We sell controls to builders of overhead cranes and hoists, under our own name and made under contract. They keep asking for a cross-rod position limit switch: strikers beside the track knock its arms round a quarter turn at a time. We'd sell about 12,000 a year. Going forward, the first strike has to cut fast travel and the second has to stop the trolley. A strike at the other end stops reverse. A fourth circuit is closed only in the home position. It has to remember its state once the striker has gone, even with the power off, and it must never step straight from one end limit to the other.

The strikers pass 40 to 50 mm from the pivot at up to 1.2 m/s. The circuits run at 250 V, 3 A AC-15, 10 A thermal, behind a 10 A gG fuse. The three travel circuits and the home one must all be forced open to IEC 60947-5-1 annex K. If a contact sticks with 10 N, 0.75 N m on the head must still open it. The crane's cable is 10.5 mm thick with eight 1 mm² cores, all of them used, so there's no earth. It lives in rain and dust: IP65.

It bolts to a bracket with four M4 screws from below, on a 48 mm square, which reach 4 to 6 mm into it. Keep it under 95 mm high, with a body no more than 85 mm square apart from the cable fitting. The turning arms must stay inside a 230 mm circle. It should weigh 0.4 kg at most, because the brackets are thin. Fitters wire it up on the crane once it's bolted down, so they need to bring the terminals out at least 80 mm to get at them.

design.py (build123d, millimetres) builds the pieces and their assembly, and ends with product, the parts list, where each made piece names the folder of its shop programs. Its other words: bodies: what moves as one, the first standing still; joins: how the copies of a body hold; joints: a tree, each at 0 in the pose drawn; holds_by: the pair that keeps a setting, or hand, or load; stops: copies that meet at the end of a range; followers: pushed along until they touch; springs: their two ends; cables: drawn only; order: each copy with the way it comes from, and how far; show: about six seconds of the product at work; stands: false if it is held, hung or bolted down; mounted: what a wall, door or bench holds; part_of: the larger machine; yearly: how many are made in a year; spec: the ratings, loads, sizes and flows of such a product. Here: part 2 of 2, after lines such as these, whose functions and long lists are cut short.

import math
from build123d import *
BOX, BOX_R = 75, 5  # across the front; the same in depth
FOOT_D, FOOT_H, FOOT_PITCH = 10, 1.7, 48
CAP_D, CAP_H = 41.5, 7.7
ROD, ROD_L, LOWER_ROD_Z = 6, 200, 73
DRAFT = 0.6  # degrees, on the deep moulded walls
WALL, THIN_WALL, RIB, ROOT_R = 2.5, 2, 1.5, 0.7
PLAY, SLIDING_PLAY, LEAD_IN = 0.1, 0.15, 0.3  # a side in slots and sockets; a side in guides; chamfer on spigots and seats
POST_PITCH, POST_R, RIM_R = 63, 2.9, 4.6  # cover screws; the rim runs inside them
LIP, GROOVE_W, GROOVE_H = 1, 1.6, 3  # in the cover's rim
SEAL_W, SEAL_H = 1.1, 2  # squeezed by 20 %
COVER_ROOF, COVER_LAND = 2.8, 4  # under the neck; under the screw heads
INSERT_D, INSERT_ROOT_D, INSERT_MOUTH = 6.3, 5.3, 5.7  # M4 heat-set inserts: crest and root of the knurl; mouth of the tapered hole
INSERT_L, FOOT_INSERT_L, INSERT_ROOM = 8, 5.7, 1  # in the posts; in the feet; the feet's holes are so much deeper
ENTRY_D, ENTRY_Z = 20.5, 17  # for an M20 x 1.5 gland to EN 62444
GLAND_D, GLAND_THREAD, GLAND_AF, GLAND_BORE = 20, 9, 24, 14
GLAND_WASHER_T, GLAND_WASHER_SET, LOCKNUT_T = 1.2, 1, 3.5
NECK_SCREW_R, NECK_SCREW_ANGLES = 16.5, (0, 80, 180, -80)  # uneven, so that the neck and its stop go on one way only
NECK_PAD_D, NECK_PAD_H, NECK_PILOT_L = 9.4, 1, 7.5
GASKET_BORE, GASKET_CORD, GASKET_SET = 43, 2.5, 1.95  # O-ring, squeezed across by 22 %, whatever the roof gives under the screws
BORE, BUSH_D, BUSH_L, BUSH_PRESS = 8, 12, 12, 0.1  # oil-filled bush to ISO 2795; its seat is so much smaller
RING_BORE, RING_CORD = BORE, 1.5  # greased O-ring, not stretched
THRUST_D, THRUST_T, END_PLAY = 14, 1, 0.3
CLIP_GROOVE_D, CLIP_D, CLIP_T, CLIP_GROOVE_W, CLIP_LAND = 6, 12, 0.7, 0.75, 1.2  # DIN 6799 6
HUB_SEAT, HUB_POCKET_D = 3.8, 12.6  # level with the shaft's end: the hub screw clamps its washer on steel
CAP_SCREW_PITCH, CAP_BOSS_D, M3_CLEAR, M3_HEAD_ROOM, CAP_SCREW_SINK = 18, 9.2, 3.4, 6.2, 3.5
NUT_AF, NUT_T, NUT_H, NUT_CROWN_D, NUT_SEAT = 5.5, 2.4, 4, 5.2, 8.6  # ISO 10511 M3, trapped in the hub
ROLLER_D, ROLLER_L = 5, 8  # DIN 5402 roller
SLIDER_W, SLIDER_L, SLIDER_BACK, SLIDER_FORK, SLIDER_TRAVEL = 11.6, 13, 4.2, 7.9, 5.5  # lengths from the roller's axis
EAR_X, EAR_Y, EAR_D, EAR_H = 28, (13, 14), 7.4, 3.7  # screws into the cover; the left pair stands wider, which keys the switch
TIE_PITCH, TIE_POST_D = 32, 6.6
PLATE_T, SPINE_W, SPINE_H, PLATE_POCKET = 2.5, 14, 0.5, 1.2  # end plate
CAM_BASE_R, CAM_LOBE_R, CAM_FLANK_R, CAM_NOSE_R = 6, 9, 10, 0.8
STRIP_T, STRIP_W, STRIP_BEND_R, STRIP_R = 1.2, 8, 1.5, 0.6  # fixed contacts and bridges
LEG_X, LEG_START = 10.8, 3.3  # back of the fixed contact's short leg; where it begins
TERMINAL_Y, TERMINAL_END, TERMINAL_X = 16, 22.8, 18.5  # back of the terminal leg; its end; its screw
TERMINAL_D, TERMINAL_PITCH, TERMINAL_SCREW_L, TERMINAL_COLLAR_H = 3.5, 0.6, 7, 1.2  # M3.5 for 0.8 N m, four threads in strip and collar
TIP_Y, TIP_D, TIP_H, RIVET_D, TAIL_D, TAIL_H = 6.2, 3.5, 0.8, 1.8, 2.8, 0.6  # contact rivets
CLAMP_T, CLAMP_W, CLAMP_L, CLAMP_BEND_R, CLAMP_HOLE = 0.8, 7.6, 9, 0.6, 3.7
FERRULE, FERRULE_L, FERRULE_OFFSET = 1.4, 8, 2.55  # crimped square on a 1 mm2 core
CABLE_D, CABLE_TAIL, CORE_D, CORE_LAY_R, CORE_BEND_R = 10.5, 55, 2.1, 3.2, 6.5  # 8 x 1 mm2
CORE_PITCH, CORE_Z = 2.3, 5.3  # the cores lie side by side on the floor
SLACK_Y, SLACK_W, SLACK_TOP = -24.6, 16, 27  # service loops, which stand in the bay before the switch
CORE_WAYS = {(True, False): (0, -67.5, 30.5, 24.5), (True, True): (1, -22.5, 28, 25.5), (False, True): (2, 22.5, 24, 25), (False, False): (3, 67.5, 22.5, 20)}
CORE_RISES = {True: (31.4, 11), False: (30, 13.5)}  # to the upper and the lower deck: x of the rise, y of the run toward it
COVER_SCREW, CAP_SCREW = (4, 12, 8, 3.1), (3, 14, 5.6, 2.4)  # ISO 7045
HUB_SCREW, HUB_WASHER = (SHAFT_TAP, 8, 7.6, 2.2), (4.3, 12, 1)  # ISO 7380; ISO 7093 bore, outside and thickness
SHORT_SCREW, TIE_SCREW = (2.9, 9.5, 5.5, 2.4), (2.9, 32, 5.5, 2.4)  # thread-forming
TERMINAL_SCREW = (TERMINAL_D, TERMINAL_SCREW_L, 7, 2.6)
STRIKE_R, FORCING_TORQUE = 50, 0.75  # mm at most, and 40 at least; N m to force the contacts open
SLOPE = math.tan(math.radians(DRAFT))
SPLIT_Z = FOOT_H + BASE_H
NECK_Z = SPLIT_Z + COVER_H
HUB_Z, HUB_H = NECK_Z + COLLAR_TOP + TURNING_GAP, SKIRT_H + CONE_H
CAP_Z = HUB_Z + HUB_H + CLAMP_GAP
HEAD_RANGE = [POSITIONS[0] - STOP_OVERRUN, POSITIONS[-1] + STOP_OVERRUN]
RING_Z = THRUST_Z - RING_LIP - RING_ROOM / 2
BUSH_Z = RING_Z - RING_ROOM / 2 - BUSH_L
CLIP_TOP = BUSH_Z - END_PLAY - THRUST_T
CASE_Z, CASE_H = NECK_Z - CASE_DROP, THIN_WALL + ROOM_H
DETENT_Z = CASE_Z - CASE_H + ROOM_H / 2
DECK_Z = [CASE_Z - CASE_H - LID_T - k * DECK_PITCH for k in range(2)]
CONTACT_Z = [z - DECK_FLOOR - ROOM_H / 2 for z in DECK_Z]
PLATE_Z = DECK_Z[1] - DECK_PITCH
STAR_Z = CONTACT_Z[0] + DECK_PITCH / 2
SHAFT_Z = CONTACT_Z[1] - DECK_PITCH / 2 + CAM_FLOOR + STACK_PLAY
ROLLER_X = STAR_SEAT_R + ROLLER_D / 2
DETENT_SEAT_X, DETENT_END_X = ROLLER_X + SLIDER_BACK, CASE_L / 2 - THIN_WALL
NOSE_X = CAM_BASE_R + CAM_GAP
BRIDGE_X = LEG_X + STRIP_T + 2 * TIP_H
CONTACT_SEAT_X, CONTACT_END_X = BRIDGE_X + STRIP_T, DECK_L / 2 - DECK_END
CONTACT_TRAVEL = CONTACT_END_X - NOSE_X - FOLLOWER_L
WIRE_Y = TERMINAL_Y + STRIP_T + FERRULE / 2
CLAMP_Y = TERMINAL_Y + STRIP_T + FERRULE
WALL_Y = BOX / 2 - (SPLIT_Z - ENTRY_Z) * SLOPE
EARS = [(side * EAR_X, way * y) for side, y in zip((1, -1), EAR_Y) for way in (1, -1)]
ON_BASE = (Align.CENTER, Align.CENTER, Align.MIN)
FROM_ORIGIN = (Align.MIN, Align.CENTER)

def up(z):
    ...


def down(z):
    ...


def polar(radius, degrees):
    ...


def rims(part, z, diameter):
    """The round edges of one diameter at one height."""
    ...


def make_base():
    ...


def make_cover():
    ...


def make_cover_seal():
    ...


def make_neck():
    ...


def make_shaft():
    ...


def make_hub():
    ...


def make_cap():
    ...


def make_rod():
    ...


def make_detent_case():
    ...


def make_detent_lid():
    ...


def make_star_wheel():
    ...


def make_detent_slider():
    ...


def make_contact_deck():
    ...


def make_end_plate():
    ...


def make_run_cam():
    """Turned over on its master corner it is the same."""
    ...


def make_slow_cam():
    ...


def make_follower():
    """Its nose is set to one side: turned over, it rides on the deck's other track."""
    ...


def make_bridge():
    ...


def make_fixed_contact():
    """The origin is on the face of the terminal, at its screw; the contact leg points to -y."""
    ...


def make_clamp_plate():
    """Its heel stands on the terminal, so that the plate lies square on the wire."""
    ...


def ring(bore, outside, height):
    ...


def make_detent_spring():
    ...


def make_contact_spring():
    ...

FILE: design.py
# ---- Bought parts

def screw(d, length, head_d, head_h, pointed=False, socket=None):
    """A pan head with a cross recess, or a button head with a hexagon socket."""
    tip = [(0.1 * d, -length), (d / 2, 0.8 * d - length)] if pointed else [(0.38 * d, -length), (d / 2, 0.12 * d - length)]
    rim, crown = (0.15 * head_h, 0.2 * head_d) if socket else (0.45 * head_h, 0.3 * head_d)
    with BuildPart() as part:
        with BuildSketch(Plane.XZ):
            with BuildLine():
                Polyline((crown, head_h), (0, head_h), (0, -length), *tip, (d / 2, 0), (head_d / 2, 0), (head_d / 2, rim))
                RadiusArc((head_d / 2, rim), (crown, head_h), -0.45 * head_d)
            make_face()
        revolve(axis=Axis.Z)
        if socket:
            with BuildSketch(down(head_h)):
                RegularPolygon(socket / 2, 6, major_radius=False)
            extrude(amount=0.6 * head_h, mode=Mode.SUBTRACT)
        else:
            for plane in (Plane.XZ, Plane.YZ):
                with BuildSketch(plane):
                    Polygon((-0.27 * head_d, head_h), (-0.1 * head_d, 0.3 * head_h), (0.1 * head_d, 0.3 * head_h), (0.27 * head_d, head_h), align=None)
                extrude(amount=0.11 * d, both=True, mode=Mode.SUBTRACT)
    return part.part


def nut(d, flats, height):
    with BuildPart() as part:
        with BuildSketch():
            RegularPolygon(flats / 2, 6, major_radius=False)
            Circle(d / 2, mode=Mode.SUBTRACT)
        extrude(amount=height)
        with BuildSketch(Plane.XZ):
            Polygon((0, 0), (flats / 2, 0), (0.6 * flats, 0.03 * flats), (0.6 * flats, height - 0.03 * flats), (flats / 2, height), (0, height), align=None)
        revolve(axis=Axis.Z, mode=Mode.INTERSECT)
    return part.part


def make_cap_nut():
    """Its crown holds the nylon ring that locks the screw."""
    with BuildPart() as cap_nut:
        add(nut(CAP_SCREW[0], NUT_AF, NUT_T))
        add(ring(CAP_SCREW[0], NUT_CROWN_D, NUT_H))
        fillet(rims(cap_nut, NUT_H, NUT_CROWN_D), (NUT_H - NUT_T) / 4)
    return cap_nut.part


def heat_set_insert(length):
    with BuildPart() as insert:
        with BuildSketch():
            Circle(INSERT_ROOT_D / 2)
        extrude(amount=-length)
        with Locations(down(0), down(-length / 2)):
            Cylinder((INSERT_D + INSERT_ROOT_D) / 4, length / 3, align=ON_BASE)
        Hole(COVER_SCREW[0] / 2)
    return insert.part


def o_ring(bore, cord):
    with BuildPart() as seal:
        Torus((bore + cord) / 2, cord / 2)
    return seal.part


def make_bush():
    with BuildPart() as bush:
        add(ring(BORE, BUSH_D, BUSH_L))
        chamfer(bush.edges().filter_by(GeomType.CIRCLE), LEAD_IN)
    return bush.part


def make_e_clip():
    with BuildPart() as clip:
        with BuildSketch():
            Circle(CLIP_D / 2)
            Circle(CLIP_GROOVE_D / 2, mode=Mode.SUBTRACT)
            Rectangle(CLIP_D, 0.88 * CLIP_GROOVE_D, align=FROM_ORIGIN, mode=Mode.SUBTRACT)
        extrude(amount=CLIP_T)
    return clip.part


def make_roller():
    with BuildPart() as roller:
        Cylinder(ROLLER_D / 2, ROLLER_L)
        fillet(roller.edges().filter_by(GeomType.CIRCLE), LEAD_IN)
    return roller.part


def make_contact_rivet():
    """As set: the silver-nickel head stands on z = 0, the tail is upset behind the strip."""
    with BuildPart() as rivet:
        with BuildSketch(Plane.XZ):
            Polygon((0, TIP_H), (0, -STRIP_T - TAIL_H), (TAIL_D / 2, -STRIP_T - TAIL_H), (TAIL_D / 2, -STRIP_T), (RIVET_D / 2, -STRIP_T),
                    (RIVET_D / 2, 0), (TIP_D / 2, 0), (TIP_D / 2, TIP_H), align=None)
        revolve(axis=Axis.Z)
        fillet(rims(rivet, TIP_H, TIP_D) + rims(rivet, -STRIP_T - TAIL_H, TAIL_D), TIP_H / 2)
    return rivet.part


def make_ferrule():
    with BuildPart() as ferrule:
        Box(FERRULE_L, FERRULE, FERRULE)
        fillet(ferrule.edges().filter_by(Axis.X), LEAD_IN)
    return ferrule.part


def make_gland():
    """Body, sealing insert and dome nut, closed on the cable; the thread points to -z."""
    flange, gap, dome_nut, dome = 4, 2, 10, 7
    with BuildPart() as gland:
        with BuildSketch():
            RegularPolygon(GLAND_AF / 2, 6, major_radius=False)
        extrude(amount=flange)
        with BuildSketch(up(flange + gap)):
            RegularPolygon(GLAND_AF / 2, 6, major_radius=False)
        extrude(amount=dome_nut)
        with Locations(up(flange + gap + dome_nut)):
            Cylinder(GLAND_AF / 2 - 0.5, dome, align=ON_BASE)
        fillet(gland.edges().group_by(Axis.Z)[-1], dome - 2)
        with Locations(up(-GLAND_THREAD)):
            Cylinder(GLAND_D / 2, GLAND_THREAD + flange + gap, align=ON_BASE)
        with Locations(down(-GLAND_THREAD)):
            CounterBoreHole(CABLE_D / 2, GLAND_BORE / 2, GLAND_THREAD + flange + gap)
    return gland.part


# ---- Places
OVER = (180, 0, 0)
ALONG_X, ALONG_Y = Rot(0, 90, 0), Rot(-90, 0, 0)
SIDES = [Rot(0, 0, 0), Rot(0, 0, 180)]
# Contacts 1 to 4: reverse run, forward run, forward fast, home. Those at -x are turned over and ride on the lower tracks.
CONTACTS = [Pos(0, 0, z) * Rot(0, turn, 0) for z in CONTACT_Z for turn in (0, 180)]
TERMINALS = [place * Rot(turn, 0, 0) for place in CONTACTS for turn in (0, 180)]
GLAND_SEAT = Pos(0, WALL_Y, ENTRY_Z) * Rot(-DRAFT, 0, 0) * ALONG_Y
# The wires lie under the upper deck's screws and over the lower deck's, where a hand reaches them below the cover's rim
WIRE_ENDS = [Pos(0, 0, FERRULE_OFFSET * (-1 if k < 4 else 1)) * place * Pos(TERMINAL_END, WIRE_Y, 0) for k, place in enumerate(TERMINALS)]


def corners(pitch_x, pitch_y, z, turn=(0, 0, 0)):
    return [Location((sx * pitch_x / 2, sy * pitch_y / 2, z), turn) for sx in (1, -1) for sy in (1, -1)]


if __name__ == "__main__":
    rod, deck, slider, roller = make_rod(), make_contact_deck(), make_detent_slider(), make_roller()
    follower, bridge, fixed_contact, clamp_plate = make_follower(), make_bridge(), make_fixed_contact(), make_clamp_plate()
    detent_spring, contact_spring, rivet, ferrule = make_detent_spring(), make_contact_spring(), make_contact_rivet(), make_ferrule()
    insert, foot_insert, cap_nut = heat_set_insert(INSERT_L), heat_set_insert(FOOT_INSERT_L), make_cap_nut()
    cover_screw, cap_screw, terminal_screw = screw(*COVER_SCREW), screw(*CAP_SCREW), screw(*TERMINAL_SCREW)
    short_screw, tie_screw = screw(*SHORT_SCREW, pointed=True), screw(*TIE_SCREW, pointed=True)
    assembly = Compound(children=[
        Location() * make_base(),  # Base-1
        Location((0, 0, SPLIT_Z)) * make_cover(),  # Cover-1
        Location((0, 0, SPLIT_Z + GROOVE_H - SEAL_H)) * make_cover_seal(),  # Cover seal-1
        *[place * insert for place in corners(POST_PITCH, POST_PITCH, SPLIT_Z)],  # Insert
        *[place * cover_screw for place in corners(POST_PITCH, POST_PITCH, SPLIT_Z + COVER_LAND)],  # Cover screw
        *[place * foot_insert for place in corners(FOOT_PITCH, FOOT_PITCH, 0, OVER)],  # Foot insert
        GLAND_SEAT * Pos(0, 0, GLAND_WASHER_SET) * make_gland(),  # Gland-1
        GLAND_SEAT * ring(GLAND_D, GLAND_AF, GLAND_WASHER_T),  # Gland washer-1
        GLAND_SEAT * Pos(0, 0, -WALL - LOCKNUT_T) * nut(GLAND_D, GLAND_AF, LOCKNUT_T),  # Locknut-1
        Location((0, 0, NECK_Z)) * make_neck(),  # Neck-1
        Location((0, 0, NECK_Z + GASKET_CORD / 2)) * o_ring(GASKET_BORE, GASKET_CORD),  # Neck gasket-1
        *[Rot(0, 0, degrees) * Location((NECK_SCREW_R, 0, NECK_Z - COVER_ROOF - NECK_PAD_H), OVER) * short_screw for degrees in NECK_SCREW_ANGLES],  # Neck screw
        Location((0, 0, BUSH_Z)) * make_bush(),  # Bush-1
        Location((0, 0, RING_Z)) * o_ring(RING_BORE, RING_CORD),  # Shaft seal-1
        Location((0, 0, SHAFT_Z)) * make_shaft(),  # Shaft-1
        Location((0, 0, CLIP_TOP)) * ring(BORE + PLAY, THRUST_D, THRUST_T),  # Thrust washer-1
        Location((0, 0, CLIP_TOP - CLIP_T)) * make_e_clip(),  # Circlip-1
        Location((0, 0, HUB_Z)) * make_hub(),  # Hub-1
        Location((0, 0, HUB_Z + HUB_SEAT)) * ring(*HUB_WASHER),  # Hub washer-1
        Location((0, 0, HUB_Z + HUB_SEAT + HUB_WASHER[2])) * screw(*HUB_SCREW, socket=2.5),  # Hub screw-1
        Location((0, 0, LOWER_ROD_Z), (0, 0, 90)) * rod,  # Rod-1
        Location((0, 0, LOWER_ROD_Z + ROD)) * rod,  # Rod-2
        Location((0, 0, CAP_Z)) * make_cap(),  # Cap-1
        *[place * cap_screw for place in corners(CAP_SCREW_PITCH, CAP_SCREW_PITCH, CAP_Z + CAP_H - CAP_SCREW_SINK)],  # Cap screw
        *[place * cap_nut for place in corners(CAP_SCREW_PITCH, CAP_SCREW_PITCH, HUB_Z + NUT_SEAT, OVER)],  # Cap nut
        Location((0, 0, CASE_Z), OVER) * make_detent_case(),  # Detent case-1
        *[Location((x, y, CASE_Z - EAR_H), OVER) * short_screw for x, y in EARS],  # Case screw
        Location((0, 0, DECK_Z[0])) * make_detent_lid(),  # Detent lid-1
        Location((0, 0, STAR_Z)) * make_star_wheel(),  # Star wheel-1
        *[side * Pos(ROLLER_X, 0, DETENT_Z) * slider for side in SIDES],  # Detent slider
        *[side * Pos(ROLLER_X, 0, DETENT_Z) * roller for side in SIDES],  # Roller
        *[side * Pos(DETENT_SEAT_X, 0, DETENT_Z) * ALONG_X * detent_spring for side in SIDES],  # Detent spring
        *[Location((0, 0, z), OVER) * deck for z in DECK_Z],  # Contact deck
        Location((0, 0, CONTACT_Z[0])) * make_run_cam(),  # Run cam-1
        Location((0, 0, CONTACT_Z[1])) * make_slow_cam(),  # Slow cam-1
        *[place * Pos(NOSE_X, 0, 0) * Rot(90, 0, 0) * follower for place in CONTACTS],  # Follower
        *[place * Plane.YZ.offset(BRIDGE_X).location * bridge for place in CONTACTS],  # Bridge
        *[place * Pos(BRIDGE_X, TIP_Y, 0) * Rot(0, -90, 0) * rivet for place in TERMINALS],  # Moving tip
        *[place * Pos(CONTACT_SEAT_X, TIP_Y, 0) * ALONG_X * contact_spring for place in TERMINALS],  # Contact spring
        *[place * Pos(TERMINAL_X, TERMINAL_Y + STRIP_T, 0) * fixed_contact for place in TERMINALS],  # Fixed contact
        *[place * Pos(LEG_X + STRIP_T, TIP_Y, 0) * ALONG_X * rivet for place in TERMINALS],  # Fixed tip
        *[place * Pos(TERMINAL_X, CLAMP_Y, 0) * clamp_plate for place in TERMINALS],  # Clamp plate
        *[place * Pos(TERMINAL_X, CLAMP_Y + CLAMP_T, 0) * ALONG_Y * terminal_screw for place in TERMINALS],  # Terminal screw
        *[place * Pos(-FERRULE_L / 2, 0, 0) * ferrule for place in WIRE_ENDS],  # Ferrule
        Location((0, 0, PLATE_Z), OVER) * make_end_plate(),  # End plate-1
        *[Location((0, y, PLATE_Z - PLATE_T - SPINE_H), OVER) * tie_screw for y in (TIE_PITCH / 2, -TIE_PITCH / 2)],  # Tie screw
    ])


def copies(name, count):
    return [f"{name}-{k + 1}" for k in range(count)]


def made(name, material, finish, **more):
    return {name: {"folder": name.lower().replace(" ", "_"), "material": material, "finish": finish, **more}}


def thread(male, d, pitch, z0, z1):
    return [{"male": male, "d": d, "pitch": pitch, "from": [0, 0, z0], "to": [0, 0, z1]}]


def heat_set(length, grams):
    return {"bought": f"knurled brass heat-set insert M4 x {length}, {INSERT_D} outside, for a 5.6 hole", "material": "brass", "finish": "brass", "grams": grams,
            "threads": thread(False, COVER_SCREW[0], 0.7, 0, -length)}


def core_route(terminal):
    """From the gland along the floor to its service loop, back under the switch, and up through an eye to the terminal."""
    end = WIRE_ENDS[terminal].position
    side, rear, upper = math.copysign(1, end.X), end.Y > 0, terminal < 4
    lane, lay, dive, level = CORE_WAYS[rear, upper]
    rise, across = CORE_RISES[upper][0], math.copysign(CORE_RISES[upper][1], end.Y)
    out, back, front = (lane + 0.5) * CORE_PITCH, (lane + 4.5) * CORE_PITCH, SLACK_Y - lane * CORE_PITCH
    start = polar(CORE_LAY_R, lay)
    path = [Vector(side * x, y, z) for x, y, z in [
        (start.X, BOX / 2 + 2, ENTRY_Z + start.Y), (start.X, dive, ENTRY_Z + start.Y), (out, level, CORE_Z),
        (out, front, CORE_Z), (out, front, SLACK_TOP), (out + SLACK_W, front, SLACK_TOP), (back, front, CORE_Z),
        (back, across, CORE_Z), (rise, across, CORE_Z), (rise, end.Y, end.Z), (TERMINAL_END, end.Y, end.Z)]]
    points = [(path[0], Vector(0, -1, 0))]
    for before, corner, after in zip(path, path[1:], path[2:]):
        way_in, way_out = (corner - before).normalized(), (after - corner).normalized()
        reach = CORE_BEND_R * math.tan(math.radians(way_in.get_angle(way_out)) / 2)
        bend = Edge.make_tangent_arc(corner - way_in * reach, way_in, corner + way_out * reach)
        points += [(bend @ (k / 4), bend % (k / 4)) for k in range(5)]
    points.append((end, Vector(-side, 0, 0)))
    points = [p for p, q in zip(points, points[1:]) if (p[0] - q[0]).length > 0.1] + points[-1:]
    return [["frame", list(at), list(way)] for at, way in points]


def put(names, way, travel):
    return {"put": [names] if isinstance(names, str) else names, "from": list(way), "travel": travel}


def seen_from(place, way):
    """A direction of a place, in the product's frame."""
    return [round(v) for v in (place * Pos(*way)).position - place.position]


def terminal_group(k):
    place, n = TERMINALS[k], k + 1
    return {"group": f"terminal {n}", "steps": [
        {"put": [f"Fixed contact-{n}"]}, put(f"Fixed tip-{n}", seen_from(place, (1, 0, 0)), 5),
        put(f"Clamp plate-{n}", seen_from(place, (0, 1, 0)), 5), put(f"Terminal screw-{n}", seen_from(place, (0, 1, 0)), 10)]}


def bridge_group(k):
    place, n = CONTACTS[k], k + 1
    return {"group": f"bridge {n}", "steps": [{"put": [f"Bridge-{n}"]}, put([f"Moving tip-{2 * n - 1}", f"Moving tip-{2 * n}"], seen_from(place, (-1, 0, 0)), 5)]}


def deck_steps(k):
    """The right follower lies behind the cam and takes its bridge; the left one goes over a bridge that its springs already hold."""
    right, left = ([f"@bridge {n}", [f"Contact spring-{2 * n - 1}", f"Contact spring-{2 * n}"]] for n in (2 * k + 1, 2 * k + 2))
    terminals = [f"@terminal {4 * k + n}" for n in (1, 2, 3, 4)]
    pieces = [f"Contact deck-{k + 1}", *terminals, f"Follower-{2 * k + 1}", *right, CAMS[k], *left, f"Follower-{2 * k + 2}"]
    return [put(piece, BELOW, 35) for piece in pieces]


ABOVE, BELOW = (0, 0, 1), (0, 0, -1)
GLAND_WAY = [0, math.cos(math.radians(DRAFT)), -math.sin(math.radians(DRAFT))]
INTO_GLAND = [-v for v in GLAND_WAY]
GREY, DARK = "#d2d2d2 plastic", "dark grey plastic"
CIRCUITS = ["reverse run", "forward run", "forward fast", "home"]
CAMS = ["Run cam-1", "Slow cam-1"]
DETENTS = [("right", 1), ("left", -1)]
CONTACT_RIVET = {"bought": "bimetal contact rivet AgNi10 on copper 3.5 x 0.8, shank 1.8", "material": "copper", "finish": "silver", "grams": 0.12, "set": True}

product = {
    "name": "Cross-rod position limit switch",
    "yearly": 12000,
    "pieces": {
        **made("Base", "PC-ABS V0", GREY),
        **made("Cover", "PC-ABS V0", GREY),
        **made("Cover seal", "rubber EPDM", "black rubber"),
        **made("Neck", "PA6-GF30", GREY),
        **made("Shaft", "stainless steel 303", "stainless steel"),
        **made("Hub", "PA6-GF30", GREY),
        **made("Cap", "PA6-GF30", GREY),
        **made("Rod", "aluminium 6061-T6", "aluminium"),
        **made("Detent case", "PA6-GF30 V0", DARK),
        **made("Detent lid", "PA6-GF30 V0", DARK),
        **made("Star wheel", "sintered steel", "steel"),
        **made("Detent slider", "acetal (POM)", "white plastic"),
        **made("Detent spring", "spring steel", "steel"),
        **made("Contact deck", "PA6-GF30 V0", "blue plastic"),
        **made("End plate", "PA6-GF30 V0", DARK),
        **made("Run cam", "acetal (POM)", "yellow plastic"),
        **made("Slow cam", "acetal (POM)", "yellow plastic"),
        **made("Follower", "PA6-GF30 V0", "white plastic"),
        **made("Bridge", "brass C260", "silver"),
        **made("Fixed contact", "brass C260", "silver", threads=[{"male": False, "d": TERMINAL_D, "pitch": TERMINAL_PITCH, "from": [0, 0, 0], "to": [0, -STRIP_T - TERMINAL_COLLAR_H, 0]}]),
        **made("Clamp plate", "steel DC01", "zinc steel"),
        **made("Contact spring", "stainless steel 304", "stainless steel"),
        "Moving tip": CONTACT_RIVET,
        "Fixed tip": CONTACT_RIVET,
        "Terminal screw": {"bought": "pan head terminal screw M3.5 x 7, cross recess", "material": "steel", "finish": "zinc steel", "grams": 1,
                           "threads": thread(True, TERMINAL_D, TERMINAL_PITCH, 0, -TERMINAL_SCREW_L)},
        "Ferrule": {"bought": "wire end ferrule DIN 46228-1 1 mm2 x 8, crimped on its core", "material": "copper", "finish": "tin", "grams": 0.1},
        "Roller": {"bought": "hardened bearing roller DIN 5402 5 x 8", "material": "bearing steel 100Cr6", "finish": "steel", "grams": 1.2},
        "Insert": heat_set(INSERT_L, 1),
        "Foot insert": heat_set(FOOT_INSERT_L, 0.7),
        "Cover screw": {"bought": "ISO7045 M4x12 with locking patch", "finish": "stainless steel"},
        "Cap screw": {"bought": "ISO7045 M3x14", "finish": "stainless steel"},
        "Cap nut": {"bought": "ISO10511 M3", "finish": "stainless steel"},
        "Hub screw": {"bought": "ISO7380 M4x8 with locking patch", "finish": "stainless steel"},
        "Hub washer": {"bought": "large washer ISO 7093-1 M4, 4.3 x 12 x 1, A2", "material": "stainless steel 304", "finish": "stainless steel", "grams": 0.8},
        "Neck screw": {"bought": "TAPPING 2.9x9.5"},
        "Case screw": {"bought": "TAPPING 2.9x9.5"},
        "Tie screw": {"bought": "TAPPING 2.9x32"},
        "Shaft seal": {"bought": f"ORING {RING_BORE}x{RING_CORD}", "material": "rubber NBR"},
        "Neck gasket": {"bought": f"ORING {GASKET_BORE}x{GASKET_CORD}", "material": "rubber EPDM"},
        "Bush": {"bought": "sintered bronze bush ISO 2795 8 x 12 x 12, sized and oil-impregnated", "material": "sintered bronze", "finish": "bronze", "grams": 5},
        "Circlip": {"bought": "DIN6799 6"},
        "Thrust washer": {"bought": "acetal thrust washer 8 x 14 x 1, sizes of DIN 988", "material": "acetal (POM)", "finish": "white plastic", "grams": 0.15},
        "Gland": {"bought": "cable gland M20 x 1.5, polyamide, IP68, for cable 6 to 12", "material": "PA6", "finish": GREY, "grams": 9,
                  "threads": thread(True, GLAND_D, 1.5, 0, -GLAND_THREAD)},
        "Gland washer": {"bought": "EPDM sealing washer for M20 gland", "material": "rubber EPDM", "finish": "black rubber", "grams": 0.2},
        "Locknut": {"bought": "gland locknut M20 x 1.5, nickel-plated brass, 24 across flats", "material": "brass", "finish": "nickel", "grams": 5,
                    "threads": thread(False, GLAND_D, 1.5, 0, LOCKNUT_T)},
    },
    "bodies": {
        "frame": ["Base-1"],
        "cross": ["Shaft-1", "Thrust washer-1", "Circlip-1", "Hub-1", "Hub washer-1", "Hub screw-1", "Cap-1", "Star wheel-1", *CAMS,
                  *copies("Rod", 2), *copies("Cap screw", 4), *copies("Cap nut", 4)],
        **{f"{side} slider": [f"Detent slider-{k + 1}", f"Detent spring-{k + 1}"] for k, (side, _) in enumerate(DETENTS)},
        **{f"{side} roller": [f"Roller-{k + 1}"] for k, (side, _) in enumerate(DETENTS)},
        **{f"{name} bridge": [f"Follower-{k + 1}", f"Bridge-{k + 1}", f"Moving tip-{2 * k + 1}", f"Moving tip-{2 * k + 2}"] for k, name in enumerate(CIRCUITS)},
    },
    "joins": [
        ["Bush-1", "Neck-1", "press"],
        ["Rod-1", "Hub-1", "clamp"],
        ["Rod-2", "Cap-1", "clamp"],
        *[[name, "Base-1", "press"] for name in copies("Insert", 4) + copies("Foot insert", 4)],  # knurled and melted in with a hot tip
        *[[name, "Hub-1", "press"] for name in copies("Cap nut", 4)],
        *[[f"Fixed tip-{k + 1}", f"Fixed contact-{k + 1}", "stake"] for k in range(8)],
        *[[f"Moving tip-{k + 1}", f"Bridge-{k // 2 + 1}", "stake"] for k in range(8)],
    ],
    "joints": [
        {"name": "head", "type": "hinge", "on": "frame", "moves": "cross", "at": [0, 0, BUSH_Z + BUSH_L / 2], "axis": [0, 0, 1], "range": HEAD_RANGE,
         "holds_by": ["Roller-1", "Star wheel-1"]},
        *[{"name": f"{side} detent", "type": "slide", "on": "frame", "moves": f"{side} slider", "at": [way * ROLLER_X, 0, DETENT_Z], "axis": [way, 0, 0],
           "range": [0, SLIDER_TRAVEL]} for side, way in DETENTS],
        *[{"name": f"{side} roller spin", "type": "hinge", "on": f"{side} slider", "moves": f"{side} roller", "at": [way * ROLLER_X, 0, DETENT_Z], "axis": [0, 0, 1]} for side, way in DETENTS],
        *[{"name": name, "type": "slide", "on": "frame", "moves": f"{name} bridge", "at": list((place * Pos(BRIDGE_X, 0, 0)).position), "axis": seen_from(place, (1, 0, 0)),
           "range": [0, CONTACT_TRAVEL]} for name, place in zip(CIRCUITS, CONTACTS)],
    ],
    "stops": [
        *[{"joint": "head", "at": end, "between": ["Hub-1", "Neck-1"]} for end in HEAD_RANGE],
        *[{"joint": f"{side} detent", "at": 0, "between": [f"Roller-{k + 1}", "Star wheel-1"]} for k, (side, _) in enumerate(DETENTS)],
        *[{"joint": f"{side} detent", "at": SLIDER_TRAVEL, "between": [f"Detent slider-{k + 1}", "Detent case-1"]} for k, (side, _) in enumerate(DETENTS)],
        *[{"joint": name, "at": 0, "between": [f"Moving tip-{2 * k + 1}", f"Fixed tip-{2 * k + 1}"]} for k, name in enumerate(CIRCUITS)],
        *[{"joint": name, "at": CONTACT_TRAVEL, "between": [f"Follower-{k + 1}", f"Contact deck-{k // 2 + 1}"]} for k, name in enumerate(CIRCUITS)],
    ],
    "followers": [
        *[{"joint": f"{side} detent", "between": [f"Roller-{k + 1}", "Star wheel-1"], "toward": -1} for k, (side, _) in enumerate(DETENTS)],
        *[{"joint": name, "between": [f"Follower-{k + 1}", CAMS[k // 2]], "toward": -1} for k, name in enumerate(CIRCUITS)],
    ],
    "springs": [
        *[{"copy": f"Detent spring-{k + 1}", "from": [f"{side} slider", [way * DETENT_SEAT_X, 0, DETENT_Z]], "to": ["frame", [way * DETENT_END_X, 0, DETENT_Z]]}
          for k, (side, way) in enumerate(DETENTS)],
        *[{"copy": f"Contact spring-{k + 1}", "from": [f"{CIRCUITS[k // 2]} bridge", list((place * Pos(CONTACT_SEAT_X, TIP_Y, 0)).position)],
           "to": ["frame", list((place * Pos(CONTACT_END_X, TIP_Y, 0)).position)]} for k, place in enumerate(TERMINALS)],
    ],

    # Supply: none of its own. The crane's control rail, 250 V at most behind a 10 A gG fuse, comes and returns on one cable of 8 x 1 mm2.
    # Each contact is volt-free, normally closed and forced open by its cam: 3 A AC-15, 10 A thermal.
    # No earth: the box is plastic, and 3.3 of solid wall or 6 of air and surface lie between live parts and shaft or detent.
    #   Cores 1-2, reverse run: reverse contactor's coil; open at -90 degrees.
    #   Cores 3-4, forward run: forward contactor's coil; open at 180 degrees.
    #   Cores 5-6, forward fast: fast contactor's coil; open at +90 and 180 degrees.
    #   Cores 7-8, home: controller's input; closed at 0 degrees only.
    "cables": [
        {"d": CABLE_D, "finish": "dark grey rubber", "through": [["frame", list((GLAND_SEAT * Pos(0, 0, out)).position), INTO_GLAND] for out in (CABLE_TAIL, 2)]},
        *[{"d": CORE_D, "finish": "black rubber", "through": core_route(k)} for k in range(8)],
    ],
    # The switch is built on its shaft, with the cover upside down. The neck's EPDM ring goes in with soapy water.
    # The shaft's O-ring, the detent, the cams and the followers take the PAO grease; the contacts stay dry.
    # The terminal screws are run down on their plates for handling, and backed off for the ferrules.
    # Wiring is done on the crane, with the base fixed and the cable through the gland; the four fixing screws are the crane's
    "order": [
        *[terminal_group(k) for k in range(8)],
        *[bridge_group(k) for k in range(4)],
        {"group": "bearing", "steps": [
            {"put": ["Neck-1"]}, put("Shaft seal-1", BELOW, 20), put("Bush-1", BELOW, 15), put("Shaft-1", ABOVE, 55),
            put("Thrust washer-1", BELOW, 35), put("Circlip-1", (-1, 0, 0), 15)]},
        {"group": "hub", "steps": [{"put": ["Hub-1"]}, put(copies("Cap nut", 4), BELOW, 15)]},
        {"group": "top", "steps": [
            {"put": ["Cover-1"]}, put("Neck gasket-1", ABOVE, 10), put("@bearing", ABOVE, 45), put(copies("Neck screw", 4), BELOW, 40),
            put("Detent case-1", BELOW, 40), put(copies("Case screw", 4), BELOW, 40), put("Star wheel-1", BELOW, 35), put(copies("Detent slider", 2), BELOW, 35),
            put(copies("Roller", 2), BELOW, 35), put(copies("Detent spring", 2), BELOW, 35), put("Detent lid-1", BELOW, 25), *deck_steps(0), *deck_steps(1),
            put("End plate-1", BELOW, 10), put(copies("Tie screw", 2), BELOW, 35),
            put("@hub", ABOVE, 10), put("Hub washer-1", ABOVE, 15), put("Hub screw-1", ABOVE, 20), put("Rod-1", ABOVE, 10), put("Rod-2", ABOVE, 10),
            put("Cap-1", ABOVE, 12), put(copies("Cap screw", 4), ABOVE, 20), put("Cover seal-1", BELOW, 30)]},
        {"group": "gland", "steps": [{"put": ["Gland-1"]}, put("Gland washer-1", INTO_GLAND, 12)]},
        {"put": ["Base-1"]}, put(copies("Insert", 4), ABOVE, 12), put(copies("Foot insert", 4), BELOW, 10),
        put("Locknut-1", (0, SLOPE, 1), 30), put("@gland", GLAND_WAY, 12),
        {"group": "wired top", "steps": [
            {"put": ["@top"]}, *[put(f"Ferrule-{k + 1}", seen_from(place, (1, 0, 0)), FERRULE_L + 2) for k, place in enumerate(TERMINALS)]]},
        put("@wired top", ABOVE, 30), put(copies("Cover screw", 4), ABOVE, 35),
    ],
    # The trolley slows, stops, backs out through home and meets the striker at the other end of its track
    "show": [{"move": {"head": angle}, "seconds": 1} for angle in (90, 180, 90, 0, -90, 0)],
    "stands": False,
    "mounted": ["Base-1"],
    "part_of": "overhead crane",
    "spec": {
        "size": [ROD_L, ROD_L, CAP_Z + CAP_H],
        "grams": 300,
        "mates": [["Base-1", f"holes {FOOT_PITCH}"]],
        "volts": 250,
        "work": [{"drive": "head", "by": "hand", "out": "forward run", "travel": CAM_LOBE_R - NOSE_X, "newtons": 5}],
        "ip": 65,
        "loads": [{"joint": "head", "newton_metres": FORCING_TORQUE},
                  {"on": "Rod-2", "newtons": 1000 * FORCING_TORQUE / STRIKE_R, "way": [0, 1, 0], "at": [STRIKE_R, 0, LOWER_ROD_Z + ROD]}],
    },
}
